Hello,

We build spraying and handling cells for makers of steel cabinets and furniture. We need a six-axis robot arm of our own to put in them, 300 a year. It carries a spray gun or a gripper, two shifts a day.

The arm must carry 6 kg, with the load's centre of mass anywhere within 100 mm of the centre of the tool mounting face. It must reach 1,488 mm from its vertical axis to the wrist centre. We need at least 130°/s on the three main axes, 200°/s on the next two and 330°/s at the tool, and a sweep of at least 290° about the base. It should return to a point within ±0.1 mm. After a power cut it must not sag, and it must still know where it is.

It sprays into cabinets, so the wrist has to pass a round opening of 220 mm, and nothing may hang from the forearm or wrist. Overspray and dust settle on everything. We use water-based paint, and the booths are not classed as explosive areas.

The arm stands on a plinth with a top 460 mm square, held by M12 anchors; its connections may overhang at the back. The plinths were calculated for an arm of 138.5 kg. We set the arms down with an overhead crane.

The control cabinet comes from another supplier, with six 220 V servo drives. Its two cables, power and signals, end in size 24B connector hoods, which are 58 mm wide over their levers. Our tools have a 16 mm spigot, six M5 screws on a 40 mm circle and a 5 mm locating pin on the same circle.

We are aiming at a factory cost of €8,000 an arm without the cabinet. How and where the pieces are made is up to you.

Regards,
Head of cell engineering

**Design reasoning**

**What the outstretched arm weighs on its joints**

The reach sets the skeleton. I put the shoulder axis 175 mm ahead of the vertical axis, make the upper arm 610 mm, and set the wrist centre 685 mm forward of the elbow axis and 158 mm above it. Stretched out, that gives 175 + 610 + √(685² + 158²) = 1,488 mm. The tool face lies another 135 mm beyond the wrist centre, so the worst load sits 235 mm beyond it.

With estimated link masses, the shoulder (J2) holds (19.5 × 0.24 + 16.9 × 0.65 + 8.5 × 1.12 + 3.7 × 1.35 + 6 × 1.55) kg m × 9.81 = about 387 N m. The elbow (J3) holds about 130 N m by the same sum. The wrist bend (J5) holds about 15 N m, and so does the forearm roll (J4) when the hand is square to it. The tool axis (J6) holds 6 × 9.81 × 0.1 = 5.9 N m.

I consider driving the elbow from the shoulder through a parallel rod. The J3 motor and reducer weigh about 8.4 kg, so this would take 8.4 × 9.81 × 0.61 = 50 N m off J2. It would also add a rod and its bearings in the overspray. By these estimates a 412 N m reducer carries the load without that help, so each drive sits at its own joint.

**Six drives**

Motors at 3,000 rpm and about 120:1 give the main axes their speed.

| Axis | Motor | Reduction | Speed | Rated / peak | Static load |
|---|---|---|---|---|---|
| J1 | 1.5 kW | 82:22 gears, 32.54:1 | 148°/s | 465 / 1,225 N m | none |
| J2 | 1.5 kW | 121:1 | 148°/s | 412 / 1,029 N m | 387 N m |
| J3 | 750 W | 121:1 | 148°/s | 167 / 412 N m | 130 N m |
| J4 | 200 W | 48:30 belt, 50:1 | 222°/s | 35 / 98 N m | 15 N m |
| J5 | 100 W | 1:1 belt, 80:1 | 222°/s | 17 / 43 N m | 15 N m |
| J6 | 100 W | 50:1 | 375°/s | 11 / 33 N m | 5.9 N m |

Each rating is the lesser of what the motor gives and what the reducer bears. J1 to J3 get cycloidal reducers, whose own angular-contact pairs also serve as the joint bearings. J4 to J6 get strain wave units, which are lighter where mass costs most. J2 and J5 have little to spare at rated torque; acceleration comes out of the peak.

Every motor has a brake. Each must hold at least its motor's rated torque. The tightest case is then J2: 4.8 N m × 121 = 581 N m against 387. The encoders count turns absolutely, and a lithium cell in the base keeps their counts when the power is off.

**Getting the leads through**

Nothing may hang from the forearm, so the leads must run inside it, and that decides two drives. At J1, a motor in line with the reducer would be simplest, but it would block the axis. I take a hollow reducer, stand the motor 104 mm behind the axis and gear it to a ring round a cable tube of 42 mm bore. At J4 the motor sits in the elbow box and drives by belt, so the reducer's hollow shaft stays free for the wrist's leads. At peak the belt pulls 3 × 0.64 N m / 14.3 mm = 134 N.

J2 and J3 turn less, and there the harness crosses in two conduit loops on the far side of the arm. Clamps on both sides of J1, J4 and J5 keep the twist in slack lengths between them. The forearm tube has an 84 mm bore for its coil.

**A wrist that passes 220 mm**

The wrist is a fork. The J5 reducer carries one side of the head and a ball bearing on a hollow stub axle carries the other; the J6 leads enter through that axle. A one-sided wrist would save the bearing, but would leave the leads no such way in. The J5 motor lies across the fork behind the head. Over both covers the wrist is 186 mm wide, and its corners lie inside a circle of about 197 mm.

**Castings, iron and the price**

At 300 a year, the price aim points to sand casting for the hollow links. Dies for so many large pieces would not pay back, and milling the links from solid would turn most of the metal into chips. Cores give box sections with walls of about 6 to 11 mm, and most machined faces get 2.5 mm of stock. The seven load-bearing aluminium castings are A356, delivered in T6.

The upper arm must be aluminium. Its casting weighs about 10 kg. In iron with the same walls it would gain some 17 kg, which adds about 45 N m at J2 and takes the static load past 412 N m. It stands to one side of the shoulder, so the elbow and all beyond it twist it with about 35 kg × 9.81 × 0.183 m = 63 N m. A 70 mm deep box section suits that, though two 62 mm holes in its inner wall cost some stiffness. Six M14 screws hold it to the J2 reducer. With about 60 kN each they grip 6 × 60 kN × 0.15 × 0.043 m = 2.3 kN m by friction, against a peak of 1.03.

The forearm tube is 97 mm outside. Even the full elbow peak of 412 N m gives only 412,000 / 39,200 mm³ = 10.5 MPa in the plain tube. The 1.2 mm fillets at its flanges may triple that to 32 MPa; sand-cast A356-T6 bears about 60 in fatigue.

The base doesn't move, so its mass costs no torque. Grey iron would be stiffer than aluminium and cheaper for that stiffness, but a base of some 40 kg would bring the arm to about 149 kg, too heavy for the plinth. So the base is A356-T6 too, and weighs about 18 kg. Aluminium has about 72 / 110 = 65% of iron's stiffness. The drum's wall under the deck is therefore 10.5 mm where iron would have 7, which gives 0.65 × 1.5 = 98% of the iron wall's stiffness. The deck is 16.5 mm instead of 11, and as it bends, it gains more. Above the deck the wall carries little and narrows to 7 mm, clear of the turret's floor. The nine M10 screws under the deck pull with about 31 kN each. Their bare heads would press the aluminium with 290 MPa; washers bring that down to 190. Its foot is 414 mm square with eight holes for M12 anchors. The J2 peak and the arm's weight ahead of the axis tilt it with 1,029 + 55 × 9.81 × 0.175 = about 1,120 N m. Shared by the two outermost anchors over 358 mm, that pulls each with 1.6 kN.

Small round pieces are turned. Plates are laser-cut, and gaskets are cut from sheet. The J1 gears are hobbed and case-hardened. Motors, reducers, belts, bearings, seals and connectors are bought. The tool flange is a separate turned steel piece, so the customer's hole pattern stays off the reducer.

**Putting it together and opening it again**

The J1 reducer is bolted under the turret, and the turret is lowered on to the base and bolted from below. The J1 motor goes in from above. The J2 drive and the upper arm follow. Elbow and wrist are built on the bench and bolted on. The finished loom is fed in from the base last: its plugs pass the gland holes one at a time, and divisible glands close round it. Then the two holes in the upper arm are covered. Every motor is then reached under a gasketed cap, lid or cover. Both belts are tensioned by sliding their motor plates 2 mm either way. The battery cell has its own hatch, and couplers in the elbow part the wrist's leads.

**Against the brief**

- Payload of 6 kg within 100 mm: not shown yet. The tightest axes are J2, 387 of 412 N m, and J5, 15 of 17 N m. J2's 6% rests on estimated masses without the leads, and its reducer is rated at 15 rpm but turns at up to 25. Its load and the life of all six reducers have to be worked out for the spraying cycle; if J2 falls short, it needs a larger reducer. Heating over two shifts is to be tested.
- Reach: met, 1,488 mm.
- Speeds: met, at 148, 222 and 375°/s against 130, 200 and 330. The last needs 3,125 rpm, just above the motor's rated speed.
- Base sweep: met, 330° against 290°.
- Repeatability of ±0.1 mm: to be tested. The J1 gears have 0.16 mm of backlash as cut, worth 0.16 / 82 / 32.54 × 1,488 = 0.09 mm at the wrist when J1 reverses. The J1 reducer's own lost motion, up to 1 arc minute by its catalogue, adds 0.43 mm, so points must be approached from one side, or a tighter reducer chosen.
- No sag, position kept: met by brakes and battery-backed encoders.
- Opening of 220 mm: met with the hand straight, about 197 mm; with the hand bent square to the forearm it does not pass, so it must enter straight and bend inside. Nothing hangs from forearm or wrist: met.
- Overspray: every cover has a gasket; sealing is to be tested. Left open, the two holes in the upper arm's inner wall would let paint dust settle on the harness inside, so each has a 3 mm cover with four screws.
- Plinth: met, 414 mm foot on a 460 mm top.
- Mass of 138.5 kg: open. With the aluminium base the links add up to about 149 − 40 + 18 = 127 kg. That leaves 11 kg for the leads, the grease, and the lifting brace and stops that are still missing; their masses must be added up first. The base costs more than an iron one.
- Crane: missed. Three lifting eyes carry the arm, but only folded to J2 −50° and J3 +80°. The light base puts the folded arm's centre of mass about 22 kg × 45 mm / 127 kg = 8 mm further forward than an iron one would; the eyes' triangle is some 80 mm wide there, so it stays inside. With the upper arm upright the centre of mass leaves the eyes' triangle, and the arm must not be lifted so. A brace from turret to elbow must lock the folded pose and carry one of the three eyes in place of its post, so that the arm can't be slung without it. Its fixings, its strength and the place of its eye have to be worked out.
- Connector hoods: met. The sockets are 68 mm apart, which leaves 10 mm between the hoods. Tool pattern: met, 16 mm bore, six M5 and a 5 mm pin hole on 40 mm. Cabinet: the six motors are for 220 V; its supplier must still confirm that the drives suit their currents and encoders.
- Cost of €8,000: not costed; quotes for the castings and drives must settle it before release. Sand castings, laser-cut plates, one pattern for both wrist covers and catalogue drives serve it.

Weak spots remain. Only J1 has a hard stop, at 167°; its buffers are meant for an overrun at jogging speed, and after one at full speed they must be inspected. J2 to J6 rely on software limits. J2 and J3 must get hard stops too, and the stops of all three main axes must hold the loaded arm at full speed; their size, and that of the buffers, has to be worked out. The arm has no purge air and must not work in an explosive area.

I have yet to put the lifting brace and the stops into the model that follows. I won't release it without both.

design.py (build123d, millimetres) builds the pieces and their assembly, and ends with product, the parts list, where each made piece names the folder of its shop programs. Its other words: bodies: what moves as one, the first standing still; joins: how the copies of a body hold; joints: a tree, each at 0 in the pose drawn; couples: gears, screws, belts and cables; cables: drawn only; order: each copy with the way it comes from, and how far; show: about six seconds of the product at work; stands: false if it is held, hung or bolted down; mounted: what a wall, door or bench holds; yearly: how many are made in a year; spec: the ratings, loads, sizes and flows of such a product; drives: what moves each axis; tools: tool points with their payload. Part 1 of 5:

FILE: design.py
"""Six-axis spraying and handling robot: 6 kg payload, 1,488 mm reach to the wrist centre.

The arm points to -y and the motor caps to +x. Each link is drawn about its own axis:
a casting is its skin less its cored room, and the finished piece is the casting less what is machined.
"""

import math
from functools import cache
from typing import NamedTuple

from build123d import *


# ---------------------------------------------------------------- axes
SHOULDER_AHEAD, SHOULDER_HIGH = 175, 510
UPPER_ARM, ELBOW_OFFSET, FOREARM, HAND = 610, 158, 685, 109
LEAN, PITCH, BEND = 31.4, 1.7, 61

# ---------------------------------------------------------------- shop practice
STOCK, DRAFT, LEAD, SEAM = 2.5, 1, 0.6, 1.5  # machining stock, draft angle, lead-in chamfer, gap between links
FIT, EASY_FIT = 0.02, 0.08  # these come off the diameter of a spigot, and of one that meets a milled face or the forearm tube
PRESS, FLOAT = 0.02, 0.5  # a support bearing is tight on its journal (m5), and its outer ring floats in an H7 seat
GASKET, GASKET_FREE = 0.8, 1  # rubber sheet, as squeezed and as cut
SPONGE, SPONGE_FREE = 1, 1.5  # closed-cell sponge under the covers that have few screws, as squeezed and as cut
LARGE_DOWEL, SMALL_DOWEL, DOWEL_OVER = (8, 20), (4, 12), 0.01  # ISO 8734, m6
DOWEL_TIGHT, DOWEL_EASE = 0.01, 0.03  # its hole is reamed under size in one piece, and over size in the other
DOWEL_SLOT = 1  # beside a close pilot the other is a slot, so much longer than wide: the dowel then only clocks
ZERO_HOLE, ZERO_BACK = (3, 3), 5  # each axis is zeroed by a two-pin gauge in a reamed hole on each side of its seam
PITCHES = {3: 0.5, 4: 0.7, 5: 0.8, 6: 1, 8: 1.25, 10: 1.5, 14: 2}
TAP_DRILLS = {(3, 0.5): 2.5, (4, 0.7): 3.3, (5, 0.8): 4.2, (6, 1): 5, (8, 1.25): 6.8, (10, 1.5): 8.5, (10, 1): 9, (14, 2): 12, (14, 1.5): 12.5, (32, 1.5): 30.5}
CLEARANCE = {3: 3.4, 4: 4.5, 5: 5.5, 6: 6.6, 8: 9, 10: 11, 14: 15.5}
HEADS = {3: (5.5, 2.5), 4: (7, 3), 5: (8.5, 4), 6: (10, 5), 8: (13, 6), 10: (16, 8), 14: (21, 12)}  # ISO 4762: head, socket
WASHERS = {4: (4.3, 9, 0.8), 5: (5.3, 10, 1), 10: (10.5, 18, 1.6), 14: (15, 24, 2.5)}  # ISO 7089, and from M10 ISO 7092: bore, outside, thickness
PLUG_RING, LOCK_WASHER = (10.2, 14, 1), (5.3, 10, 0.6)  # DIN 7603, DIN 6798 A
WEDGE_WASHER = (6.5, 10.8, 1.8)  # a wedge-locking pair for M6, DIN 25201-4
KEYS = {8: (3, 1.2, 1.4), 11: (4, 1.5, 1.8), 19: (6, 2.5, 2.8)}  # DIN 6885 by shaft: width, how far it stands out, depth in the hub

# ---------------------------------------------------------------- base
FOOT, FOOT_CORNER, FOOT_UNDER, FOOT_TOP, FOOT_PAD = 414, 45, 4, 18, 21
SOLE_FROM, PAD_FROM, ANCHOR, ANCHOR_D, ANCHOR_SEAT = 62, 88, (179, 137), 14, (30, 19)
BASE_PARTING, BASE_TOP, DRUM_R, BASE_DRAFT, BASE_WALL, DRUM_WALL = 17, 260, 185, 1, 7, 10.5  # the drum's wall narrows to the box's at the top, round the turret's floor
BOX_HALF, BOX_REAR, BOX_TOP = 109, 299, 252
DECK_TOP, DECK_THICK, DECK_BOSS_R, DECK_UNDER = 139.5, 16.5, 83, 120
DRAIN_R, DRAIN_TURN, DRAIN_D = 150, 22.5, 6.5  # the well over the deck drains through four holes, clear of the harness
BOX_WINDOW, BOX_MIDDLE, BOX_PLATE, BOX_PLATE_SCREWS = (168, 188), 134, (198, 218, 5), (184, 204)
SOCKETS_Z, SOCKET, SOCKET_BACK, SOCKET_SCREWS, SOCKET_HOLE = (62, 130), (140, 43, 29), 12, (130, 35), (113, 36)  # size 24B connectors, whose hoods are 58 over their levers
BOARD, BOARD_HOLES, BOARD_Z, BOARD_CELL, STANDOFF = (140, 62, 1.6), (132, 54), 188, (0, 16), 15
HATCH, HATCH_WINDOW, HATCH_SCREWS = (116, 54, 4), (92, 36), (104, 42)  # the cell is changed through it, with a finger at each end
GREASE_PORT, GREASE_TUBE_D = (225, 85), 8  # the J1 reducer's outlet is led to the far side of the connector box
STOP_Y, STOP_SIZE, STOP_SEAT, STOP_SCREWS, STOP_GRIP = 204, (36, 40, 30), 254, (18, 10), 21
BUFFER, BUFFER_STUD, BUFFER_SPOT = (16, 12), (5, 8), (-11, 20.5)  # on each flank of the stop, where the turret's lug meets it

# ---------------------------------------------------------------- turret
RIM_R, RIM_TOP, RIM_UNDER, RIM_BLEND, RIM_EDGE, TURRET_WALL = 180, 307, BASE_TOP + SEAM, 6, 2.5, 9
HOUSE_HALF, HOUSE_R, HOUSE_KNEE = 94, 209, 368
ROOF_Z, ROOF_ANGLE, ROOF_FRONT, ROOF_COVER = 502, 21.5, -62, 18  # the cover's seat passes over the axis at ROOF_Z
ROOF_LEDGE, ROOF_LEDGE_DEEP = 14, 16  # the ledge under the cover
NECK = ((-144, 290), (-165, 363), (-228, 421))
BARREL2_R, BARREL2_END, CAP_SEAT = 109, -118, 96
LUG, LUG_BLEND = (26, 201, 24), 3  # wide, reach, high
TICKS, TICK_Z, TICK_DEEP = ((-22, 4), (-11, 6), (-2.5, 10), (2.5, 10), (11, 6), (22, 4)), 296, 0.7  # the marks over the lug: each tick's place and length
POST, POST_R, POST_TOP = (144, -22), 15, 413
FAR_POST, REAR_POST, REAR_POST_TOP = (-126, -50), (-132, 88), 330
EYE_POSTS = ((POST, POST_TOP, 40), (REAR_POST, REAR_POST_TOP, 40), (FAR_POST, POST_TOP, 32))  # place, top and spot face
# The robot is hoisted on three slings, folded to J2 -50 and J3 +80, which keeps its centre of mass inside the triangle of the three eyes.
PAD_FACE, PAD_CENTRE, PAD_SIZE, PAD_HOLES = 109, (75, 345), (74, 70), (53, 32)
TURRET_GLAND, TURRET_GLAND_FACE = (0, 362), -104
FLOOR, FLOOR_THICK, FLOOR_R = 261, 10, 171
HAUNCH, FOOTING_HALF, FLOOR_RIB_X, FLOOR_RIB_FROM = (17, 21), 100, 40, 55  # a haunch, the house's side walls and two ribs tie the floor to the rim

# ---------------------------------------------------------------- motor caps
CAP2_R, CAP2_BEVEL, CAP2_END, CAP2_INSET, CAP_WALL, CAP_FLANGE = 107.3, 146, 187, 29, 4.5, 7
LOBE_CENTRE, LOBE_R, LOBE_SLOPE, LOBE_BLEND = (57.3, -108), 50, 45, 45
CAP2_POCKETS, CAP2_SCREW_R, CAP2_POCKET = (60, 180, 245, 340), 99, (24, 91)  # angles; screw circle; width and root radius
CAP3_R, CAP3_BEVEL, CAP3_END, CAP3_FACE_R = 86, 128, 140, 70
CAP3_POCKETS, CAP3_SCREW_R, CAP3_POCKET = (0, 90, 180, 270), 79.5, (17, 73)
CAP_BOSS_R = 6  # round the caps' screws, in the turret and in the elbow

# ---------------------------------------------------------------- upper arm
BEAM_IN, BEAM_OUT, ARM_PARTING, ARM_WALL, BEAM_EDGE = -148, -218, -182, 8, 13
HUB_R, HUB_EDGE, HUB_BLEND, HUB_OUT = (107.5, 87), (8, 16), 14, -220
BEAM_FRONT = ((-104, 22), (-43, 320), (-88, 590))
BEAM_REAR = ((102, -12), (124, 285), (75, 642))
ARM_HOLES, ARM_HOLE_D = ((37, 189), (39, 417)), 62
ARM_COVER_R, ARM_COVER_T, ARM_COVER_FACE, ARM_COVER_SCREW_R = 43, 3, -146, 37.5  # a cover closes each hole, on a cast pad
ARM_BOSSES, ARM_BOSS_D, ARM_BOSS_FACE = ((-8, 402), (82, 402)), 26, -239
HUB_WALLS, HUB_OPENING_R, HUB_COVER_R, HUB_COVER_T, HUB_SCREW_R = (20, 18), 56, 68, 5, 62
HUB_PAD_R = 60  # the cast pad in each hub leaves a rim round the screws' machined seat
HUB_LEDGE = 12  # each hub's outer wall, in which the cover is sunk
HUB_BOSS_R, HUB_BOSS_HIGH = 12, 4.5  # round each grease plug's hole, in the carrier's bore
HUB_PILOT, HUB_COLLAR_R, HUB_CHANNEL, HUB_DOWEL_ANGLE = 8, (78, 59), 6, 71  # a collar centres each carrier, and the reducer's screw heads run in the channel round it

# ---------------------------------------------------------------- elbow
BARREL3_R, BARREL3_END, ELBOW_WALL = 91.5, -120, 7
ELBOW_HALF, ELBOW_REAR, ELBOW_BEVEL = 68, 80, 15
ELBOW_UNDER, ELBOW_TOP_FRONT, ELBOW_TOP_REAR = 88, 229, 235
NOSE_R, NOSE_ROOT, NOSE_END, NOSE_BLEND = 70, -143, -167.5, 5
WEB_HALF, GUSSET_HALF, GUSSET_TOP = 46, 37, -127
ELBOW_PAD_FRONT, ELBOW_PAD_TOPS, ELBOW_PAD_SIZE, ELBOW_PAD_HOLES = -87, (241, 246), (70, 18), (56, 123)
LID_Z, LID_HIGH, LID_SIZE = 161, 16, (130, 124)
LID_WINDOW, LID_SCREWS, LID_RIM = (108, 104), (110, 104), 8.5
ELBOW_GLAND, ELBOW_GLAND_FACE = (25, 172), -75

# ---------------------------------------------------------------- forearm and wrist
TUBE_R, TUBE_BORE_R, TUBE_FRONT, TUBE_REAR = 48.5, 42, 220, FOREARM + NOSE_END - SEAM
TUBE_FLANGES = ((60.5, 12), (68, 14))  # radius and thickness: at the wrist, at the elbow
TUBE_SCREW_R, TUBE_SCREW_TURN, TUBE_SPIGOT = (54.5, 57.5), (15, 6.4), (88, 4)
WRIST_R, WRIST_HIGH, WRIST_HALF, WRIST_KINK, WRIST_SLOPE = 59, 50, 74, 160, 15
SLOT_HALF, SLOT_END, WRIST_WALL = 42, 100, 6
GUARD_T, GUARD_TOP, GUARD_R, GUARD_HALF, GUARD_DRAFT, GUARD_BLEND = 4, 92, 39, 31, 35, 5
GUARD_SCREWS, GUARD_REAR_SCREW = ((-49, 0), (99, 42), (99, -42)), (48, 42)  # the rear pair: along the slope, and up
HEAD_HALF, TAIL_HALF, TAIL_TOP, TAIL_LID, SNOUT_R, SNOUT_END = 40.5, 47, 55, 4, 40.5, -75
TAIL_SCREWS = (66, 80)
FLANGE_R, FLANGE_T, FLANGE_BORE, FLANGE_GRIP, TOOL_PCD = 32, 26, 16, 14, 40
TOOL_PIN, TOOL_PIN_ANGLE = (5, 6), 90  # the H7 hole for the tool's locating pin
FACE_PCD, FACE_PILOT = 54, (45, 8.5)
FACE_ANGLES = [90 * group + step for group in range(4) for step in (-27, -9, 9, 27)]


# ---------------------------------------------------------------- bought drive units
class Servo(NamedTuple):
    """A flanged AC servo motor, 3000 rpm rated and 5000 at most, with a shaft seal, a spring-applied brake and an absolute encoder."""
    name: str
    square: float
    ends: tuple  # of stator, brake and encoder, behind the face
    flange: float
    pilot: tuple
    pcd: float
    screw: int
    shaft: tuple
    end_thread: int
    sockets: tuple  # power and encoder, behind the face
    plugs: tuple  # power and encoder: width, length, socket height, plug height
    grams: tuple  # stator, rotor, brake, encoder
    torque: float  # rated, in N m


class Cycloidal(NamedTuple):
    """A two-stage cycloidal reducer with its own angular-contact pair. Its flange seats on z = 0, the output looks up."""
    name: str
    flange: tuple
    pilot: tuple
    pcd: float
    screws: tuple  # count, thread
    output: tuple  # diameter, height of its face
    output_r: float
    output_angles: tuple
    output_screw: int
    bore: float
    rings: tuple  # bores of the O-rings behind the case and in the output face; a solid unit's lies at the rim, round its open cranks
    grams: tuple  # case, carrier, input gear
    dowel_r: float = 0  # of the reamed hole in the output face


# A motor's power socket is square and its encoder socket is wider and flatter, so that neither plug goes on the other's socket.
LARGE_PLUGS, SMALL_PLUGS = ((24, 24, 8, 15), (26, 14, 8, 15)), ((14, 14, 4, 9), (16, 10, 4, 9))
MOTOR_1500 = Servo("AC servo motor 110 flange, 1.5 kW, 220 V 7 A, 4.8 N m, with 24 V brake and 17 bit absolute encoder", 110, (112, 154, 186), 12, (95, 3.5), 130, 8, (19, 45), 6, (96, 170), LARGE_PLUGS, (3900, 1500, 1300, 300), 4.8)
MOTOR_750 = Servo("AC servo motor 80 flange, 750 W, 220 V 4.5 A, 2.4 N m, with 24 V brake and 17 bit absolute encoder", 80, (88, 122, 150), 8, (70, 3), 90, 6, (19, 35), 6, (102, 136), LARGE_PLUGS, (1800, 750, 700, 150), 2.4)
MOTOR_200 = Servo("AC servo motor 60 flange, 200 W, 220 V 1.6 A, 0.64 N m, with 24 V brake and 17 bit absolute encoder", 60, (58, 92, 116), 7, (50, 3), 70, 5, (11, 30), 4, (80, 104), SMALL_PLUGS, (650, 220, 400, 80), 0.64)
MOTOR_100 = Servo("AC servo motor 40 flange, 100 W, 220 V 1.1 A, 0.32 N m, with 24 V brake and 17 bit absolute encoder", 40, (53, 78, 98), 5, (30, 2.5), 46, 4, (8, 25), 3, (45, 61), SMALL_PLUGS, (360, 110, 180, 50), 0.32)
CRANK_BOLTS = (52, 90, 128, 232, 270, 308)
RV50C = Cycloidal("cycloidal reducer RV-50C, hollow, 32.54 to 1, 490 N m", (222, 24), (182, 28), 204, (8, 10), (150, 44), 59, tuple(range(10, 370, 40)), 10, 73, (172, 100), (6200, 7500, 900))
RV40E = Cycloidal("cycloidal reducer RV-40E, 121 to 1, 412 N m", (190, 24), (160, 26), 175, (16, 8), (134, 39), 43, CRANK_BOLTS, 14, 36, (144, 126), (3700, 5600, 400), 55)
RV20E = Cycloidal("cycloidal reducer RV-20E, 121 to 1, 167 N m", (145, 20), (124, 20), 133, (16, 6), (104, 32), 35, CRANK_BOLTS, 10, 36, (112, 96), (1800, 2900, 300), 42)
CORD, GROOVE, MOTOR_RING = 2, (2.65, 1.55), 100  # O-rings and their grooves
PILOT_ROOM = 0.12  # behind a cycloidal reducer's pilot, so that it seats on its flange; the O-ring there is squeezed 16%
INPUT_D, INPUT_SEAL = 35, (35, 52, 7)

# ---------------------------------------------------------------- the drives' places
RATIOS, OVERLOAD, CYCLOIDAL_YIELD, WAVE_YIELD = (32.54, 121, 121, 50, 80, 50), 3, 0.8, 0.7  # of the six reducers; a motor's peak; efficiencies
J1_SEAT, J1_MOTOR_SEAT, J1_MOTOR_PAD = 184, 266, (56, 9.5)  # the pad: radius of its ring and of its four bosses
MODULE, GEAR_TEETH, PINION_TEETH, BACKLASH = 2, 82, 22, 0.08  # the backlash comes off each gear, whose teeth stay as the quench leaves them
J1_MOTOR_Y = MODULE * (GEAR_TEETH + PINION_TEETH) / 2
GEAR_Z, GEAR_WIDE, GEAR_BORE, GEAR_SCREW_R = 222, 19, 70, 42
PINION_LONG, PINION_WIDE, PINION_HUB, WASHER = 41.5, 24, 32, (28, 3)
J1_SCREW_BOSS = (9, GEAR_Z + GEAR_WIDE + 2.5)  # under the floor, round each of the motor's screws: radius and lower end
J1_BEARING, J1_BEARING_Z, J1_SEAL = (60, 78, 10), 247, (50, 72, 8)
J1_INLET, J1_OUTLET_R, J1_OUTLET_ANGLE = (-60, 0), 44, 190  # for grease; the outlet lies between two of the carrier's screws
J1_TUBE, J1_TUBE_FLANGE, J1_TUBE_SCREW_R, J1_TUBE_RING = (50, 42, 156), (68, 6), 30, (48, 10)  # the O-ring: its bore and height
J1_TUBE_SEAT, J1_TUBE_NOSE = (51, 20), (46.4, 5)  # the seal's track passes the seat with room; its nose is the 20 degree lead-in of DIN 3760
J2_SEAT, J2_WALL, J2_MOTOR_SEAT, J2_MOTOR_TURN = -94, -58, -34, -62
J3_SEAT, J3_WALL, J3_MOTOR_SEAT = -100, -72, -50
J4_SEAT, J4_BULKHEAD, J4_PLATE_SEAT = -132, -118, -74
J4_FLANGE, J4_BODY, J4_PCD, J4_OUTPUT, J4_OUTPUT_PCD = (115, 9), (90, 27.5), 102, (76, 21), 57  # hollow strain wave unit, size 25
J4_SHAFT, J4_BORE, J4_INPUT, J4_INPUT_PCD = 35, 29, (42, 33.5), 35.5
J4_RING_R, J4_RING_GRIP, J4_SLEEVE, J4_SLEEVE_FLANGE, J4_SLEEVE_SCREW_R = 63, 10, (27, 23, 95), (45, 3), 18.5
J4_PLATE_SCREWS, PLATE_T, SLIDE = ((42, 130), (42, 146)), 5, 2  # the motor plates slide to tension the belts; their screws bear on washers over the slots
J5_SEAT, J5_PLATE_SEAT, J5_PLATE, J5_PLATE_SCREWS = 50, 56, (44, 64), (26, 55)
J5_FLANGE, J5_BODY, J5_PCD, J5_OUTPUT, J5_OUTPUT_PCD, J5_WALL = (80, 9), (64, 16, 15.5), 72, (54, 19), 40, 6  # strain wave unit, size 17
J5_BEARING, AXLE_BORE, AXLE_FLANGE = (40, 52, 7), 30, 6
GUIDE_HUB, GUIDE_LIP, GUIDE_TUBE, GUIDE_RECESS, GUIDE_PRESS = (48, 3), (51.5, 1), (29.4, 25, 14), (36, 2), 0.04  # the J6 leads' guide; its hub is r6 in the head's H7 bore
GRIP_D, GRIP_LONG = 27, 8  # its rubber grip, before it is squeezed in
J6_FLANGE, J6_BODY, J6_PCD, J6_OUTPUT, J6_PLATE_D, J6_PLATE_FLOOR, J6_MOTOR_SEAT = (80, 11), (56, 15), 72, (64, 24), 64, 13, -53  # strain wave unit, size 17
J6_RINGS = (60, 33)  # bores of the O-rings that close its grease room, at the unit and at the motor
J6_SEAT = J6_OUTPUT[1] - HAND
BELT_PITCH, BELT_WIDE, BELT_BACK, BELT_LAND, BELT_TOOTH = 3, 9, 0.8, 0.38, (0.85, 1.15)  # HTD 3M
J4_BELT, J5_BELT = (48, 30, 75), (30, 30, 115)  # teeth of the reducer's pulley, the motor's and the belt
PULLEY_FACE, PULLEY_RIM, PULLEY_HUB, SET_SCREW = 10.3, 1.2, (22, 7.5), (4, 5)

# ---------------------------------------------------------------- the harness's fittings
HARNESS_CLAMP, LEAD_CLAMP, CLAMP_FOOT = (40, 15, 36, 5), (15, 12, 22, 4), 2  # bore, width, reach of the foot, its screw
DECK_LOOP, DECK_LOOP_R, TRUNK_X = 98, 48, -8.5  # the slack loop under the deck: its reach and bends; the arm's leads in the J1 tube
FOREARM_COIL, WRIST_COIL_R = (28, 496, 238), (35, 25)  # the slack in the forearm: radius, from, to; round the J5 axis: of the leads, of the earth wire
LANE_Y, LANE_Z, BASE_CLAMP_Y, BASE_CLAMP_TURN, TURRET_CLAMP_Z, WRIST_CLAMP_Y = 195, 66, 152, 60, 281, 214
COUPLER, COUPLER_Y = (19, 9, 25), -28  # the in-line connectors at which the wrist's leads are parted
PANEL_EARTH, BASE_EARTH, ARM_EARTH, EARTH_LUG = (-66, 95), (0, 43), (44, 6), 0.8
WRIST_EARTH, HEAD_EARTH, HEAD_EARTH_Z, HEAD_EARTH_LANE = (138, 28), (4, 32), 30, 9.5
POWER_MODULES = ((1, 3, 4), (1, 3, 4), (2, 4, 2.5), (2, 4, 2.5), (2, 6, 1.6))  # a socket's inserts: columns, rows, contact
SIGNAL_MODULES, MODULE_PITCH = ((2, 6, 1.6), (2, 6, 1.6)), 14.6
GLAND_THREAD, GLAND_STUB, GLAND_NUT, GLAND_BORE, GLAND_LONG, GLAND_BEND, CONDUIT_D = (32, 1.5), 10, (36, 6), 25, 25, 30, 28.5
LOCKNUT_T = 4


# ================================================================ drawing aids
def sin(degrees):
    return math.sin(math.radians(degrees))


def cos(degrees):
    return math.cos(math.radians(degrees))


def tan(degrees):
    return math.tan(math.radians(degrees))


def polar(r, angles, centre=(0, 0)):
    return [(centre[0] + r * cos(a), centre[1] + r * sin(a)) for a in angles]


def ring(r, count, start=0, centre=(0, 0)):
    return polar(r, [start + 360 * k / count for k in range(count)], centre)


def corners(width, height, centre=(0, 0)):
    return [(centre[0] + a * width / 2, centre[1] + b * height / 2) for a, b in ((1, 1), (-1, 1), (-1, -1), (1, -1))]


def side(x, y=0, z=0):
    """The plane across x at that place; its u and v are y and z."""
    return Plane((x, y, z), x_dir=(0, 1, 0), z_dir=(1, 0, 0))


def across(y, z=0):
    """The plane across y at that place; its u and v are z and x."""
    return Plane((0, y, z), x_dir=(0, 0, 1), z_dir=(0, 1, 0))


def level(z, x=0, y=0):
    return Plane((x, y, z))


def rounded_path(points, closed):
    """Corners (place, radius) as runs of a line and an arc: [(start of the arc, its middle, its end)]."""
    runs = []
    for k, (p, r) in enumerate(points):
        if not r or not closed and k in (0, len(points) - 1):
            runs.append((p, p, p))
            continue
        a, b = (points[k - 1][0] - p).normalized(), (points[(k + 1) % len(points)][0] - p).normalized()
        half = a.get_angle(b) / 2
        runs.append((p + a * r / tan(half), p + (a + b).normalized() * (r / sin(half) - r), p + b * r / tan(half)))
    return runs


def figure(points):
    """A flat face through corners (u, v) or (u, v, radius)."""
    if sum(a[0] * b[1] - a[1] * b[0] for a, b in zip(points, [*points[1:], points[0]])) < 0:
        points = points[::-1]
    runs, edges = rounded_path([(Vector(*p[:2]), p[2] if len(p) > 2 else 0) for p in points], True), []
    for (a, m, b), after in zip(runs, runs[1:] + runs[:1]):
        if (a - b).length > 1e-6:
            edges.append(Edge.make_three_point_arc(a, m, b))
        if (b - after[0]).length > 1e-6:
            edges.append(Edge.make_line(b, after[0]))
    return Face(Wire(edges))


def oblong(width, height, radius=0, centre=(0, 0)):
    return figure([(*p, radius) for p in corners(width, height, centre)])


def disc(r, centre=(0, 0)):
    return Face(Wire.make_circle(r, Plane((*centre, 0))))


def turned(profile, plane=Plane.XY):
    """A solid of revolution about the plane's normal, from corners (r, height) or (r, height, radius)."""
    return plane * Solid.revolve(Plane.XZ * figure(profile), 360, Axis.Z)


def rod(r, start, end, plane=Plane.XY, at=(0, 0)):
    return plane * Solid.make_cylinder(r, abs(end - start), Plane((*at, min(start, end))))


def slab(face, start, end, plane=Plane.XY, draft=0, edge=0):
    """The face carried from start to end along the plane's normal, leaning in by draft, its far edge rounded."""
    face, way = face if face.normal_at().Z > 0 else -face, Vector(0, 0, abs(end - start))
    body = Solid.extrude_taper(face, way, draft) if draft else Solid.extrude(face, way)
    if edge:
        body = body.fillet(edge, body.faces().sort_by(Axis.Z)[-1].edges())
    return plane.offset(start) * (body if end > start else body.mirror(Plane.XY))


def parted(face, low, high, plane=side(0), draft=DRAFT, edge=0):
    """Two drafted halves that meet on the plane, which is the mould's parting."""
    return slab(face, 0, high, plane, draft, edge).fuse(slab(face, 0, low, plane, draft, edge))


def broken(profile, size=LEAD):
    """A turned profile with its outside corners chamfered."""
    points = [Vector(*p) for p in profile]
    hand, out = math.copysign(1, sum(a.cross(b).Z for a, b in zip(points, points[1:] + points[:1]))), []
    for before, p, after in zip(points[-1:] + points, points, points[1:] + points[:1]):
        a, b = (before - p).normalized(), (after - p).normalized()
        out += [p + a * size, p + b * size] if p.X and hand * b.cross(a).Z > 0.95 else [p]
    return [(round(p.X, 3), round(p.Y, 3)) for p in out]


def numbers(vector):
    return [round(v, 4) + 0.0 for v in vector]


def thread(male, d, pitch, start, end):
    return {"male": male, "d": d, "pitch": pitch, "from": numbers(start), "to": numbers(end)}


class Bore(NamedTuple):
    """Machined steps on one axis: (diameter, where it ends, lead-in chamfer), cut from start on."""
    plane: Plane
    start: float
    steps: tuple

    @property
    def way(self):
        return math.copysign(1, self.steps[0][1] - self.start)

    def cutters(self):
        profile, mouth = [(0, self.start)], self.start
        for d, end, lead in self.steps:
            profile += [(d / 2 + lead, mouth), (d / 2, mouth + self.way * lead)] if lead else [(d / 2, mouth)]
            profile.append((d / 2, end))
            mouth = end
        return [turned([*profile, (0, mouth)], self.plane)]


class Groove(NamedTuple):
    """Milled round the plane's normal between two radii, from start to end."""
    plane: Plane
    inner: float
    outer: float
    start: float
    end: float

    def cutters(self):
        return [turned([(self.inner, self.start), (self.outer, self.start), (self.outer, self.end), (self.inner, self.end)], self.plane)]


class Holes(NamedTuple):
    """Drilled from start to end along the plane's normal; with a pitch, tapped that far. seat: a counterbore's diameter and floor."""
    plane: Plane
    spots: list
    start: float
    end: float
    d: float
    pitch: float = 0
    seat: tuple = ()
    through: bool = True
    reamed: bool = False

    @property
    def way(self):
        return math.copysign(1, self.end - self.start)

    @property
    def drill(self):
        return TAP_DRILLS[self.d, self.pitch] if self.pitch else round(self.d - 0.2, 1) if self.reamed else self.d

    @property
    def bottom(self):
        return self.end if self.through else self.end + self.way * (0.5 if self.reamed else 2.5 * self.pitch)

    def cutters(self):
        mouth, r = self.start - self.way, self.d / 2
        profile = [(self.seat[0] / 2, mouth), (self.seat[0] / 2, self.seat[1]), (r, self.seat[1])] if self.seat else [(r, mouth)]
        if self.through:
            profile += [(r, self.end + self.way * 0.3), (0, self.end + self.way * 0.3)]
        else:
            profile += [(r, self.end), (self.drill / 2, self.end), (self.drill / 2, self.bottom), (0, self.bottom + self.way * 0.3 * self.drill)]
        hole = turned([(0, mouth), *profile])
        return [self.plane * (Pos(*at) * hole) for at in self.spots]

    def threads(self):
        return [thread(False, self.d, self.pitch, *[self.plane.from_local_coords((*at, z)) for z in (self.start, self.end)]) for at in self.spots]


class Slot(NamedTuple):
    """Milled from the plane to end, about a spot; it points at the plane's origin."""
    plane: Plane
    at: tuple
    wide: float
    end: float

    def outline(self, inset=0):
        wide = self.wide - 2 * inset
        return Pos(*self.at) * Rot(0, 0, math.degrees(math.atan2(*self.at[::-1]))) * oblong(wide + DOWEL_SLOT, wide, wide / 2)

    def cutters(self):
        return [slab(self.outline(), -1, self.end, self.plane)]


class Bolts(NamedTuple):
    """A set of screws: the heights along the plane's normal at which the heads, or their washers, bear and the threads begin."""
    plane: Plane
    spots: list
    m: int
    length: int
    head: float
    face: float
    kind: str = "Screw"
    washer: float = 0

    @property
    def name(self):
        return f"{self.kind} M{self.m}x{self.length}"

    @property
    def way(self):
        return math.copysign(1, self.face - self.head)

    def tapped(self, through=None):
        end = self.head + self.way * (self.length - self.washer + 2 * PITCHES[self.m]) if through is None else through
        return Holes(self.plane, self.spots, self.face, end, self.m, PITCHES[self.m], through=through is not None)

    def clear(self, sunk_from=None):
        if sunk_from is None:
            return Holes(self.plane, self.spots, self.head, self.face, CLEARANCE[self.m])
        return Holes(self.plane, self.spots, sunk_from, self.face, CLEARANCE[self.m], seat=(math.ceil(HEADS[self.m][0] + 0.4), self.head))

    def within(self, plane):
        """The same screws in the coordinates of a piece that lies on that plane."""
        return self._replace(plane=Plane(plane.location.inverse() * self.plane.location))

    def places(self):
        return [self.plane.location * Pos(*at, self.head - self.way * self.washer) * Rot(90 + 90 * self.way, 0, 0) for at in self.spots]


class Dowel(NamedTuple):
    """A pin half in each of two pieces that meet on the plane: tight in the one below it, easy in a hole or slot of the one above."""
    plane: Plane
    at: tuple
    size: tuple

    def tight(self):
        return Holes(self.plane, [self.at], 0, -self.size[1] / 2 - 0.5, self.size[0] - DOWEL_TIGHT, through=False, reamed=True)

    def easy(self):
        return Holes(self.plane, [self.at], 0, self.size[1] / 2 + 1, self.size[0] + DOWEL_EASE, through=False, reamed=True)

    def slot(self):
        return Slot(self.plane, self.at, self.size[0] + DOWEL_EASE, self.size[1] / 2 + 1)

    def within(self, plane):
        return self._replace(plane=Plane(plane.location.inverse() * self.plane.location))

    def place(self):
        return self.plane.location * Pos(*self.at, -self.size[1] / 2)


def zero_hole(origin, out, r):
    """For the gauge's pin, in a round of radius r."""
    return Holes(Plane(origin, z_dir=out), [(0, 0)], r, r - ZERO_HOLE[1], ZERO_HOLE[0], through=False, reamed=True)


def cuts(*features):
    return [cutter for feature in features for cutter in feature.cutters()]


def blended(a, b, radius, where=lambda p: True):
    """Two solids as one, with a fillet along the seam between them."""
    both = a.fuse(b)
    return both.fillet(radius, [edge for edge in both.edges() if where(edge @ 0.5) and all(s.shell().distance_to(edge @ 0.5) < 0.001 for s in (a, b))])

# ================================================================ where the drives sit, each in its link's coordinates
def belt_span(teeth):
    """The distance between the pulleys at which the belt is taut."""
    big, small, loop = (n * BELT_PITCH for n in teeth)
    free = (loop - (big + small) / 2) / 4
    return free + math.sqrt(free ** 2 - ((big - small) / math.pi) ** 2 / 8)


def belt_loop(teeth):
    """The pitch radii of both pulleys, the slant of the straight runs and their length."""
    big, small = (n * BELT_PITCH / (2 * math.pi) for n in teeth[:2])
    slant = math.asin((big - small) / belt_span(teeth))
    return big, small, slant, belt_span(teeth) * math.cos(slant)


def pulley_turns(teeth):
    """How each pulley is turned, so that the belt's teeth lie in its grooves."""
    big, small, slant, run = belt_loop(teeth)
    return [Rot(0, 0, math.degrees(math.pi / 2 - slant + back / r) % (360 / n)) for r, back, n in zip((big, small), (0, run), teeth)]


def looking(origin, way, x_dir):
    return Plane(origin, x_dir=x_dir, z_dir=way)


def motor_holes(motor):
    return ring(motor.pcd / 2, 4, 45)


def case_holes(unit):
    return ring(unit.pcd / 2, unit.screws[0], 180 / unit.screws[0])


X, Y, Z = Vector(1, 0, 0), Vector(0, 1, 0), Vector(0, 0, 1)
SHOULDER = side(0, -SHOULDER_AHEAD, SHOULDER_HIGH)
ROOF = looking((0, 0, ROOF_Z), (0, sin(ROOF_ANGLE), cos(ROOF_ANGLE)), X)
ROOF_COVER_AT = ROOF.offset(GASKET)
BOX_FACE = looking((0, BOX_REAR, BOX_MIDDLE), Y, X)  # its v runs down
BOX_PLATE_AT = BOX_FACE.offset(GASKET)
BOARD_AT = looking((0, BOX_REAR + GASKET - STANDOFF, BOARD_Z), -Y, X)
SOCKETS_AT = [looking((0, BOX_REAR + GASKET + BOX_PLATE[2], z), Y, X) for z in SOCKETS_Z]
HATCH_FACE = looking((0, SOCKETS_AT[0].origin.Y, BOARD_Z + BOARD_CELL[1]), Y, X)
HATCH_AT = HATCH_FACE.offset(GASKET)
GREASE_PORT_AT = looking(((GREASE_PORT[1] - BASE_PARTING) * tan(BASE_DRAFT) - BOX_HALF, *GREASE_PORT), (-cos(BASE_DRAFT), 0, sin(BASE_DRAFT)), Y)
BASE_CLAMP, TURRET_CLAMP = looking((0, BASE_CLAMP_Y, LANE_Z), Y, (cos(BASE_CLAMP_TURN), 0, sin(BASE_CLAMP_TURN))), level(TURRET_CLAMP_Z)
STOP_AT = level(STOP_SEAT, 0, STOP_Y)
J1_OUTLET = polar(J1_OUTLET_R, [J1_OUTLET_ANGLE])[0]  # as the reducer lies
J1_UNIT = looking((0, 0, J1_SEAT), -Z, X)
J1_MOTOR = looking((0, J1_MOTOR_Y, J1_MOTOR_SEAT), -Z, -Y)
J1_TUBE_AT = level(DECK_UNDER)
J2_UNIT = looking(SHOULDER.offset(J2_SEAT).origin, -X, Y)
J2_MOTOR = looking(SHOULDER.offset(J2_MOTOR_SEAT).origin, -X, (0, cos(J2_MOTOR_TURN), sin(J2_MOTOR_TURN)))
HUBS = (looking((J2_SEAT, 0, 0), -X, Y), looking((J3_SEAT, 0, UPPER_ARM), -X, Y))  # the carriers, on the upper arm
HUB_COVER_SEATS = [looking((HUB_OUT + HUB_COVER_T, 0, z), -X, Y) for z in (0, UPPER_ARM)]
HUB_COVERS_AT = [seat.offset(GASKET) for seat in HUB_COVER_SEATS]
ARM_COVER_SEATS = [side(ARM_COVER_FACE, *at) for at in ARM_HOLES]
ARM_COVERS_AT = [seat.offset(GASKET) for seat in ARM_COVER_SEATS]
J3_UNIT = looking((J3_SEAT, 0, 0), -X, Y)
J3_MOTOR = looking((J3_MOTOR_SEAT, 0, 0), -X, Y)
J4_AXIS = across(0, ELBOW_OFFSET)
J4_UNIT = looking((0, J4_SEAT, ELBOW_OFFSET), -Y, X)
J4_MOTOR_Z = ELBOW_OFFSET - belt_span(J4_BELT)
J4_MOTOR = looking((0, J4_PLATE_SEAT + PLATE_T, J4_MOTOR_Z), -Y, Z)
J4_PLATE_AT = looking(J4_MOTOR.origin, -Y, X)
J4_BELT_AT = looking((0, J4_SEAT + J4_INPUT[1] + PULLEY_RIM + PULLEY_FACE / 2, ELBOW_OFFSET), -Y, -Z)
ELBOW_CLAMP = looking((0, J4_PLATE_SEAT + PLATE_T, ELBOW_OFFSET), Y, X)
LID_FACE = looking((0, ELBOW_REAR, LID_Z), Y, X)
LID_AT = LID_FACE.offset(GASKET)
J4_RING_AT = looking((0, FOREARM + J4_SEAT - J4_OUTPUT[1], 0), -Y, X)  # from here on: about the wrist centre
J4_RING_T = J4_RING_AT.origin.Y - TUBE_REAR
J4_SLEEVE_AT = J4_RING_AT.offset(J4_RING_T + TUBE_SPIGOT[1])
TUBE_AT = across(TUBE_FRONT)
WRIST_CLAMP = across(WRIST_CLAMP_Y)
J5_UNIT = side(J5_SEAT)
J5_MOTOR = side(J5_PLATE_SEAT, belt_span(J5_BELT))
J5_BELT_AT = side(J5_SEAT + J5_BODY[2] + 0.5 + PULLEY_HUB[1] + PULLEY_RIM + PULLEY_FACE / 2)
AXLE_AT = looking((-J5_SEAT, 0, 0), -X, Y)
GUARD_SLOPE = looking((WRIST_HALF, WRIST_KINK, 0), (cos(WRIST_SLOPE), sin(WRIST_SLOPE), 0), (-sin(WRIST_SLOPE), cos(WRIST_SLOPE), 0))
GUARD_AT = level(0, SPONGE, SPONGE * tan(WRIST_SLOPE / 2))  # a cover stands off both lands by its gasket
GUIDE_AT = looking((J5_BEARING[2] + 1 + FLOAT + GUIDE_LIP[1] - HEAD_HALF, 0, 0), -X, Y)
J4_TURNS, J5_TURNS = pulley_turns(J4_BELT), pulley_turns(J5_BELT)
J4_INPUT_AT = Plane(J4_UNIT.location * J4_TURNS[0])
PULLEY_MIDDLE = PULLEY_HUB[1] + PULLEY_RIM + PULLEY_FACE / 2
OTHER_SIDE = Rot(0, 180, 0)
J6_UNIT = looking((0, 0, J6_SEAT), -Z, X)
J6_MOTOR = looking((0, 0, J6_MOTOR_SEAT), -Z, -X)
J6_PLATE_AT = level(J6_SEAT)
TAIL_SEAT = level(TAIL_TOP)
TAIL_LID_AT = TAIL_SEAT.offset(SPONGE)
FLANGE_AT = looking((0, 0, -HAND), -Z, X)

FIXED = Location()
ARM = Pos(SHOULDER.origin) * Rot(-LEAN, 0, 0)
ELBOW = ARM * Pos(0, 0, UPPER_ARM) * Rot(LEAN - PITCH, 0, 0)
WRIST = ELBOW * Pos(0, -FOREARM, ELBOW_OFFSET)
HEAD = WRIST * Rot(BEND - 90, 0, 0)


# ================================================================ screwed joints
# Socket screws are class 12.9. Those of reducers, motors, gears, pulleys, links and the stop go in with medium thread locker.
# In aluminium they are tightened to 80%: the six M14 of J2 then bear on their washers with 230 MPa, and grip 2,300 N m. Those in the arm's hubs are sealed under their heads.
def case_bolts(unit, plane, length):
    return Bolts(plane, case_holes(unit), unit.screws[1], length, unit.flange[1], 0)


def output_bolts(unit, plane, wall, length):
    return Bolts(plane, polar(unit.output_r, unit.output_angles), unit.output_screw, length, unit.output[1] + wall, unit.output[1])


def motor_bolts(motor, plane, length):
    return Bolts(plane, motor_holes(motor), motor.screw, length, -motor.flange, 0)


def end_bolt(motor, plane, grip, length):
    return Bolts(plane, [(0, 0)], motor.end_thread, length, motor.shaft[1] + grip, motor.shaft[1])


def clamp_bolt(size, plane, length):
    return Bolts(plane, [(size[2], 0)], size[3], length, CLAMP_FOOT, 0)


def earth_bolt(plane, at, length, face=0, way=1):
    return Bolts(plane, [at], 5, length, face - way * EARTH_LUG, face, washer=LOCK_WASHER[2])


def output_dowel(unit, plane=Plane.XY):
    return Dowel(plane.offset(unit.output[1]), polar(unit.dowel_r, [HUB_DOWEL_ANGLE])[0], LARGE_DOWEL)


def turned_over(bolts):
    return bolts._replace(plane=Plane(OTHER_SIDE * bolts.plane.location))


ROOF_HALF, ROOF_REAR, ROOF_RISE = HOUSE_HALF - 1, 214, 24  # the turret cover, and the rise of its rounded rear edge
ROOF_SCREWS = [(a * (ROOF_HALF - 8.5), v) for a in (-1, 1) for v in (ROOF_FRONT + 10, 25, 105, ROOF_REAR - ROOF_RISE - 7)]
INPUT_WEB, J6_WEB = 14, 4  # under the end screws of the input gears and the wave generator

STOP_BOLTS = Bolts(STOP_AT, [(a * STOP_SCREWS[0] / 2, STOP_SCREWS[1]) for a in (-1, 1)], 8, 35, STOP_GRIP, 0)
BOX_BOLTS = Bolts(BOX_FACE, corners(*BOX_PLATE_SCREWS) + [(a * BOX_PLATE_SCREWS[0] / 2, 0) for a in (-1, 1)] + [(0, a * BOX_PLATE_SCREWS[1] / 2) for a in (-1, 1)], 5, 12, GASKET + BOX_PLATE[2], 0)
SOCKET_BOLTS = Bolts(BOX_PLATE_AT, [at for z in SOCKETS_Z for at in corners(*SOCKET_SCREWS, (0, BOX_MIDDLE - z))], 4, 8, BOX_PLATE[2] + 4, BOX_PLATE[2])
BOARD_BOLTS = Bolts(BOARD_AT, corners(*BOARD_HOLES), 3, 6, BOARD[2], 0)
STANDOFF_BOLTS = Bolts(BOX_PLATE_AT, corners(*BOARD_HOLES, (0, BOX_MIDDLE - BOARD_Z)), 3, 10, BOX_PLATE[2], 0)
HATCH_BOLTS = Bolts(HATCH_FACE, corners(*HATCH_SCREWS), 4, 10, GASKET + HATCH[2], 0)
PANEL_EARTH_BOLT, BASE_EARTH_BOLT = earth_bolt(BOX_PLATE_AT, (PANEL_EARTH[0], BOX_MIDDLE - PANEL_EARTH[1]), 6), earth_bolt(J1_TUBE_AT, BASE_EARTH, 8)
ELBOW_EARTH_BOLT, WRIST_EARTH_BOLT = earth_bolt(ELBOW_CLAMP, (-LEAD_CLAMP[2], 0), 6, way=-1), earth_bolt(side(-J5_PLATE_SEAT), WRIST_EARTH, 8)
HEAD_EARTH_BOLT = earth_bolt(Plane.XY, HEAD_EARTH, 8, HEAD_EARTH_Z, -1)
BASE_CLAMP_BOLT, TURRET_CLAMP_BOLT = (clamp_bolt(HARNESS_CLAMP, plane, 8) for plane in (BASE_CLAMP, TURRET_CLAMP))
ELBOW_CLAMP_BOLT, WRIST_CLAMP_BOLT = clamp_bolt(LEAD_CLAMP, ELBOW_CLAMP, 6), clamp_bolt(LEAD_CLAMP, WRIST_CLAMP, 8)
J1_CASE_BOLTS = case_bolts(RV50C, J1_UNIT, 45)
J1_OUTPUT_BOLTS = output_bolts(RV50C, J1_UNIT, J1_SEAT - RV50C.output[1] - DECK_UNDER, 35)._replace(washer=WASHERS[RV50C.output_screw][2])
J1_TUBE_BOLTS = Bolts(J1_TUBE_AT, ring(J1_TUBE_SCREW_R, 4, 45), 4, 12, -J1_TUBE_FLANGE[1], 0)
GEAR_BOLTS = Bolts(level(GEAR_Z), ring(GEAR_SCREW_R, 6), 5, 25, GEAR_WIDE, 0)
J1_MOTOR_BOLTS = motor_bolts(MOTOR_1500, J1_MOTOR, 22)
J1_END_BOLT = end_bolt(MOTOR_1500, J1_MOTOR, 0.5 + WASHER[1], 16)._replace(washer=WEDGE_WASHER[2])
ROOF_BOLTS = Bolts(ROOF, ROOF_SCREWS, 4, 20, GASKET + 11, 0)
J2_CASE_BOLTS = case_bolts(RV40E, J2_UNIT, 40)
J2_MOTOR_BOLTS = motor_bolts(MOTOR_1500, J2_MOTOR, 25)
J2_END_BOLT = end_bolt(MOTOR_1500, J2_MOTOR, INPUT_WEB, 25)
CAP2_BOLTS = Bolts(SHOULDER, polar(CAP2_SCREW_R, CAP2_POCKETS), 6, 20, CAP_SEAT + SPONGE + CAP_FLANGE, CAP_SEAT)
HUB_BOLTS = [output_bolts(unit, plane, wall, length)._replace(washer=WASHERS[unit.output_screw][2]) for unit, plane, wall, length in zip((RV40E, RV20E), HUBS, HUB_WALLS, (40, 35))]
ARM_EARTH_BOLT = earth_bolt(HUBS[0], ARM_EARTH, 8, HUB_BOLTS[0].head, -1)
HUB_COVER_BOLTS = [Bolts(plane, ring(HUB_SCREW_R, 6), 4, 12, GASKET + HUB_COVER_T, 0) for plane in HUB_COVER_SEATS]
ARM_COVER_BOLTS = [Bolts(plane, ring(ARM_COVER_SCREW_R, 4, 45), 4, 10, GASKET + ARM_COVER_T, 0) for plane in ARM_COVER_SEATS]
J3_CASE_BOLTS = case_bolts(RV20E, J3_UNIT, 35)
J3_MOTOR_BOLTS = motor_bolts(MOTOR_750, J3_MOTOR, 20)
J3_END_BOLT = end_bolt(MOTOR_750, J3_MOTOR, INPUT_WEB, 25)
CAP3_BOLTS = Bolts(side(0), polar(CAP3_SCREW_R, CAP3_POCKETS), 5, 16, CAP_SEAT + SPONGE + CAP_FLANGE, CAP_SEAT)
J4_CASE_BOLTS = Bolts(J4_UNIT, ring(J4_PCD / 2, 12), 4, 16, J4_FLANGE[1], 0)
J4_PULLEY_BOLTS = Bolts(J4_INPUT_AT.offset(-J4_INPUT[1]), ring(J4_INPUT_PCD / 2, 6), 3, 20, -PULLEY_FACE - 2 * PULLEY_RIM, 0)
J4_MOTOR_BOLTS = motor_bolts(MOTOR_200, J4_MOTOR, 12)
J4_PLATE_BOLTS = Bolts(across(J4_PLATE_SEAT), [(z, a * x) for x, z in J4_PLATE_SCREWS for a in (-1, 1)], 5, 16, PLATE_T, 0, washer=WASHERS[5][2])
LID_BOLTS = Bolts(LID_FACE, corners(*LID_SCREWS), 4, 20, GASKET + 11, 0)
J4_RING_BOLTS = Bolts(J4_RING_AT, ring(J4_OUTPUT_PCD / 2, 12), 4, 16, J4_RING_GRIP, 0)
J4_SLEEVE_BOLTS = Bolts(J4_SLEEVE_AT, ring(J4_SLEEVE_SCREW_R, 3, 15), 3, 10, J4_SLEEVE_FLANGE[1], 0)
TUBE_FRONT_BOLTS = Bolts(across(TUBE_FRONT), ring(TUBE_SCREW_R[0], 12, TUBE_SCREW_TURN[0]), 5, 20, TUBE_FLANGES[0][1], 0, "Painted screw")
TUBE_REAR_BOLTS = Bolts(across(TUBE_REAR), ring(TUBE_SCREW_R[1], 12, TUBE_SCREW_TURN[1]), 5, 25, -TUBE_FLANGES[1][1], 0, "Painted screw")
J5_CASE_BOLTS = Bolts(J5_UNIT, ring(J5_PCD / 2, 12, 15), 3, 16, J5_FLANGE[1], 0)
AXLE_BOLTS = Bolts(AXLE_AT, ring(J5_PCD / 2, 6, 30), 3, 12, AXLE_FLANGE, 0)
J5_MOTOR_BOLTS = motor_bolts(MOTOR_100, J5_MOTOR, 10)
J5_PLATE_BOLTS = Bolts(J5_MOTOR, corners(*J5_PLATE_SCREWS), 4, 12, PLATE_T, 0, washer=WASHERS[4][2])
GUARD_BOLTS = Bolts(side(WRIST_HALF), GUARD_SCREWS, 3, 10, SPONGE + 2, 0, "Button screw")
GUARD_REAR_BOLTS = Bolts(GUARD_SLOPE, [(GUARD_REAR_SCREW[0], a * GUARD_REAR_SCREW[1]) for a in (-1, 1)], 3, 10, SPONGE + 2, 0, "Button screw")
GUARDS_BOLTS = [[GUARD_BOLTS, GUARD_REAR_BOLTS], [turned_over(GUARD_BOLTS), turned_over(GUARD_REAR_BOLTS)]]
J5_OUTPUT_BOLTS = Bolts(J5_UNIT.offset(-J5_OUTPUT[1]), ring(J5_OUTPUT_PCD / 2, 8, 22.5), 4, 12, -J5_WALL, 0)
J6_CASE_BOLTS = Bolts(J6_UNIT, ring(J6_PCD / 2, 12, 15), 3, 30, J6_FLANGE[1], J6_SEAT - SNOUT_END, "Painted screw")
J6_MOTOR_BOLTS = motor_bolts(MOTOR_100, J6_MOTOR, 12)
J6_END_BOLT = end_bolt(MOTOR_100, J6_MOTOR, J6_WEB, 10)
TAIL_BOLTS = Bolts(TAIL_SEAT, corners(*TAIL_SCREWS), 3, 10, SPONGE + TAIL_LID, 0, "Button screw")
FLANGE_BOLTS = Bolts(FLANGE_AT, polar(FACE_PCD / 2, FACE_ANGLES), 3, 20, FLANGE_GRIP, 0)

# dowels take the blow on the stop, and clock the upper arm and the forearm tube
STOP_DOWEL = Dowel(STOP_AT, (0, -STOP_SCREWS[1]), LARGE_DOWEL)
HUB_DOWELS = [output_dowel(unit, plane) for unit, plane in zip((RV40E, RV20E), HUBS)]
TUBE_FRONT_DOWEL = Dowel(TUBE_AT, (TUBE_SCREW_R[0], 0), SMALL_DOWEL)
TUBE_REAR_DOWEL = Dowel(across(TUBE_REAR), polar(TUBE_SCREW_R[1], [TUBE_SCREW_TURN[1] - 15])[0], SMALL_DOWEL)


def plug_hole(plane, at, start, end):
    return Holes(plane, [at], start, end, 10, 1)


def gland_hole(plane, at, start, end):
    return Holes(plane, [at], start, end, *GLAND_THREAD)


# ================================================================ base
def drum_r(z):
    return DRUM_R - (z - BASE_PARTING) * tan(BASE_DRAFT)


def base_plan():
    with BuildSketch() as plan:
        Circle(DRUM_R)
        Rectangle(2 * BOX_HALF, BOX_REAR + 5.8, align=(Align.CENTER, Align.MIN))
        fillet(plan.vertices().filter_by(lambda v: 0 < v.Y < DRUM_R and abs(v.X) > 1), 14)
        fillet(plan.vertices().group_by(Axis.Y)[-1], 9)
    return plan.face()


@cache
def base_skin():
    foot, half = oblong(FOOT, FOOT, FOOT_CORNER), FOOT / 2
    patch = lambda start, inset: figure([(start, start, 12), (half - inset, start, 14), (half - inset, half - inset, FOOT_CORNER - inset), (start, half - inset, 14)])
    with BuildPart() as skin:
        add(slab(base_plan(), BASE_PARTING, BOX_TOP, draft=BASE_DRAFT, edge=4))
        add(turned([(0, 200), (drum_r(200) - 0.3, 200), (drum_r(BOX_TOP - 8) + 0.1, BOX_TOP - 8), (drum_r(BASE_TOP), BASE_TOP + STOCK), (0, BASE_TOP + STOCK)]))
        add(slab(foot, BASE_PARTING, FOOT_UNDER, draft=2))
        add(slab(foot, BASE_PARTING, FOOT_TOP, draft=30))
        with PolarLocations(0, 4):
            add(slab(patch(SOLE_FROM, 0.6), FOOT_UNDER, -STOCK, draft=10))  # soles
            add(slab(patch(PAD_FROM, 0.8), FOOT_TOP - 0.5, FOOT_PAD, draft=25))  # pads under the anchor bolts
        add(turned([(0, BASE_PARTING), (DRUM_R + 11, BASE_PARTING), (DRUM_R + 10, FOOT_PAD - 1.5), (DRUM_R - 0.1, FOOT_PAD + 1, 9), (DRUM_R - 1, 40), (0, 40)]))  # blend
        add(slab(oblong(STOP_SIZE[0] + 8, STOP_SIZE[1] + 4, 6, (0, STOP_Y)), BOX_TOP - 2, STOP_SEAT + STOCK, draft=10))  # seat of the stop
    return skin.solid()


DECK_SEAT = J1_SEAT - RV50C.output[1]


@cache
def base_room():
    """Under and over the deck, and in the connector box."""
    wall = lambda z: drum_r(z) - DRUM_WALL
    under, boss, rib = DECK_TOP - DECK_THICK, DECK_UNDER - STOCK, DRUM_WALL
    half, top, rear = BOX_HALF - BASE_WALL - 3, BOX_TOP - BASE_WALL, BOX_REAR - 11
    lug = BASE_CLAMP.from_local_coords(BASE_CLAMP_BOLT.spots[0])
    with BuildPart() as box:
        add(slab(oblong(2 * half, top - BASE_PARTING - BASE_WALL, 6, (0, (top + BASE_PARTING + BASE_WALL) / 2)), -rear, 0, Plane.XZ))
        add(turned([(0, 0), (drum_r(0), 0), (drum_r(BASE_TOP), BASE_TOP), (0, BASE_TOP)]), mode=Mode.SUBTRACT)
        add(slab(oblong(STOP_SIZE[0] + 4, 58, 8, (0, STOP_Y - 10)), top - 16, top + 1), mode=Mode.SUBTRACT)
    with BuildPart() as room:
        add(turned([(0, -10), (wall(0), -10), (wall(under), under, 6), (DECK_BOSS_R, under, 4), (DECK_BOSS_R - 13, boss), (22, boss), (22, DECK_SEAT + STOCK), (RV50C.output[0] / 2 - STOCK, DECK_SEAT + STOCK),
                    (RV50C.output[0] / 2 - STOCK, DECK_SEAT + 3 + STOCK), (DECK_BOSS_R, DECK_SEAT + 3 + STOCK), (DECK_BOSS_R + 2, DECK_TOP, 4), (wall(DECK_TOP), DECK_TOP, 6), (drum_r(BASE_TOP) - BASE_WALL, BASE_TOP + 10), (0, BASE_TOP + 10)]))
        with PolarLocations(0, 4, 45):
            add(slab(figure([(DECK_BOSS_R - 5, under + 1), (DRUM_R, under + 1), (DRUM_R, under - 55), (DECK_BOSS_R - 5, under - 4)]), -rib / 2, rib / 2, Plane.XZ), mode=Mode.SUBTRACT)
        add(box.part)
        add(slab(oblong(130, 76, 20, (0, 68)), -DRUM_R - 10, 40 - DRUM_R, Plane.XZ))  # way for the harness
        add(slab(oblong(*BOX_WINDOW, 10), -20, 15, BOX_FACE))
        add(slab(oblong(2 * (under - lug.Z + 8), 20, 6, (under, lug.X)), BASE_CLAMP_Y - DECK_THICK, BASE_CLAMP_Y, across(0)) & rod(DRUM_R, 0, under + 1), mode=Mode.SUBTRACT)  # lug for the harness's clamp
    return room.solid()


BASE_TOP_BORE = Bore(Plane.XY, BASE_TOP + 5, ((2 * DRUM_R + 4, BASE_TOP, 0),))
DECK_BORE = Bore(Plane.XY, DECK_SEAT + 8, ((2 * DECK_BOSS_R + 4, DECK_SEAT + 3, 0), (RV50C.output[0], DECK_SEAT, LEAD)))
DECK_UNDER_BORE = Bore(Plane.XY, DECK_UNDER - 5, ((2 * DECK_BOSS_R - 22, DECK_UNDER, 0), (J1_TUBE_SEAT[0], DECK_SEAT + 4, LEAD)))
ANCHOR_HOLES = Holes(Plane.XY, [at for a, b in (ANCHOR, ANCHOR[::-1]) for at in corners(2 * a, 2 * b)], FOOT_PAD, 0, ANCHOR_D, seat=ANCHOR_SEAT)
DECK_HOLES = [J1_OUTPUT_BOLTS.clear(), J1_TUBE_BOLTS.tapped(), plug_hole(J1_UNIT, J1_OUTLET, J1_SEAT - DECK_UNDER, J1_SEAT - DECK_SEAT), BASE_EARTH_BOLT.tapped()]
GREASE_PORT_HOLE = Holes(GREASE_PORT_AT, [(0, 0)], 0, -10, 14, 1.5)
DRAIN_HOLES = Holes(Plane.XY, ring(DRAIN_R, 4, DRAIN_TURN), DECK_TOP, DECK_TOP - DECK_THICK, DRAIN_D)
BASE_CLAMP_HOLE = BASE_CLAMP_BOLT.tapped(-DECK_THICK)
BASE_ZERO = zero_hole((0, 0, BASE_TOP - ZERO_BACK), -X, drum_r(BASE_TOP - ZERO_BACK))


def make_base():
    with BuildPart() as base:
        add(base_skin())
        add(base_room(), mode=Mode.SUBTRACT)
        add(slab(oblong(FOOT, FOOT), -5, 0), mode=Mode.SUBTRACT)
        add(slab(oblong(260, 300), 0, 20, BOX_FACE), mode=Mode.SUBTRACT)
        add(slab(oblong(80, STOP_SIZE[1] + 4), 0, 5, STOP_AT), mode=Mode.SUBTRACT)
        add(cuts(BASE_TOP_BORE, DECK_BORE, DECK_UNDER_BORE), mode=Mode.SUBTRACT)
        add(cuts(ANCHOR_HOLES, *DECK_HOLES, DRAIN_HOLES, GREASE_PORT_HOLE, STOP_BOLTS.tapped(), STOP_DOWEL.tight(), BOX_BOLTS.tapped(-11), BASE_CLAMP_HOLE, BASE_ZERO), mode=Mode.SUBTRACT)
    return base.part


# ================================================================ turret
def roof_z(y):
    return ROOF_Z - y * tan(ROOF_ANGLE)


def cap2_outline(inset=0):
    """The shoulder's round with the lobe that makes room for the motor's plugs, about the J2 axis."""
    r, lobe, hollow_r = CAP2_R - inset, LOBE_R - inset, LOBE_BLEND + inset
    centre, out = Vector(*LOBE_CENTRE), Vector(-sin(LOBE_SLOPE), -cos(LOBE_SLOPE))
    along, reach = Vector(-out.Y, out.X), centre.dot(out) + lobe + hollow_r
    hollow = out * reach + along * math.sqrt((r + hollow_r) ** 2 - reach ** 2)
    leave, join = hollow.normalized() * r, hollow - out * hollow_r
    with BuildSketch() as outline:
        with BuildLine():
            ThreePointArc((r, 0), (0, r), leave)
            ThreePointArc(leave, hollow + ((leave + join) / 2 - hollow).normalized() * hollow_r, join)
            Line(join, centre + out * lobe)
            ThreePointArc(centre + out * lobe, centre + Vector(0, -lobe), (r, centre.Y))
            Line((r, centre.Y), (r, 0))
        make_face()
    return outline.face()
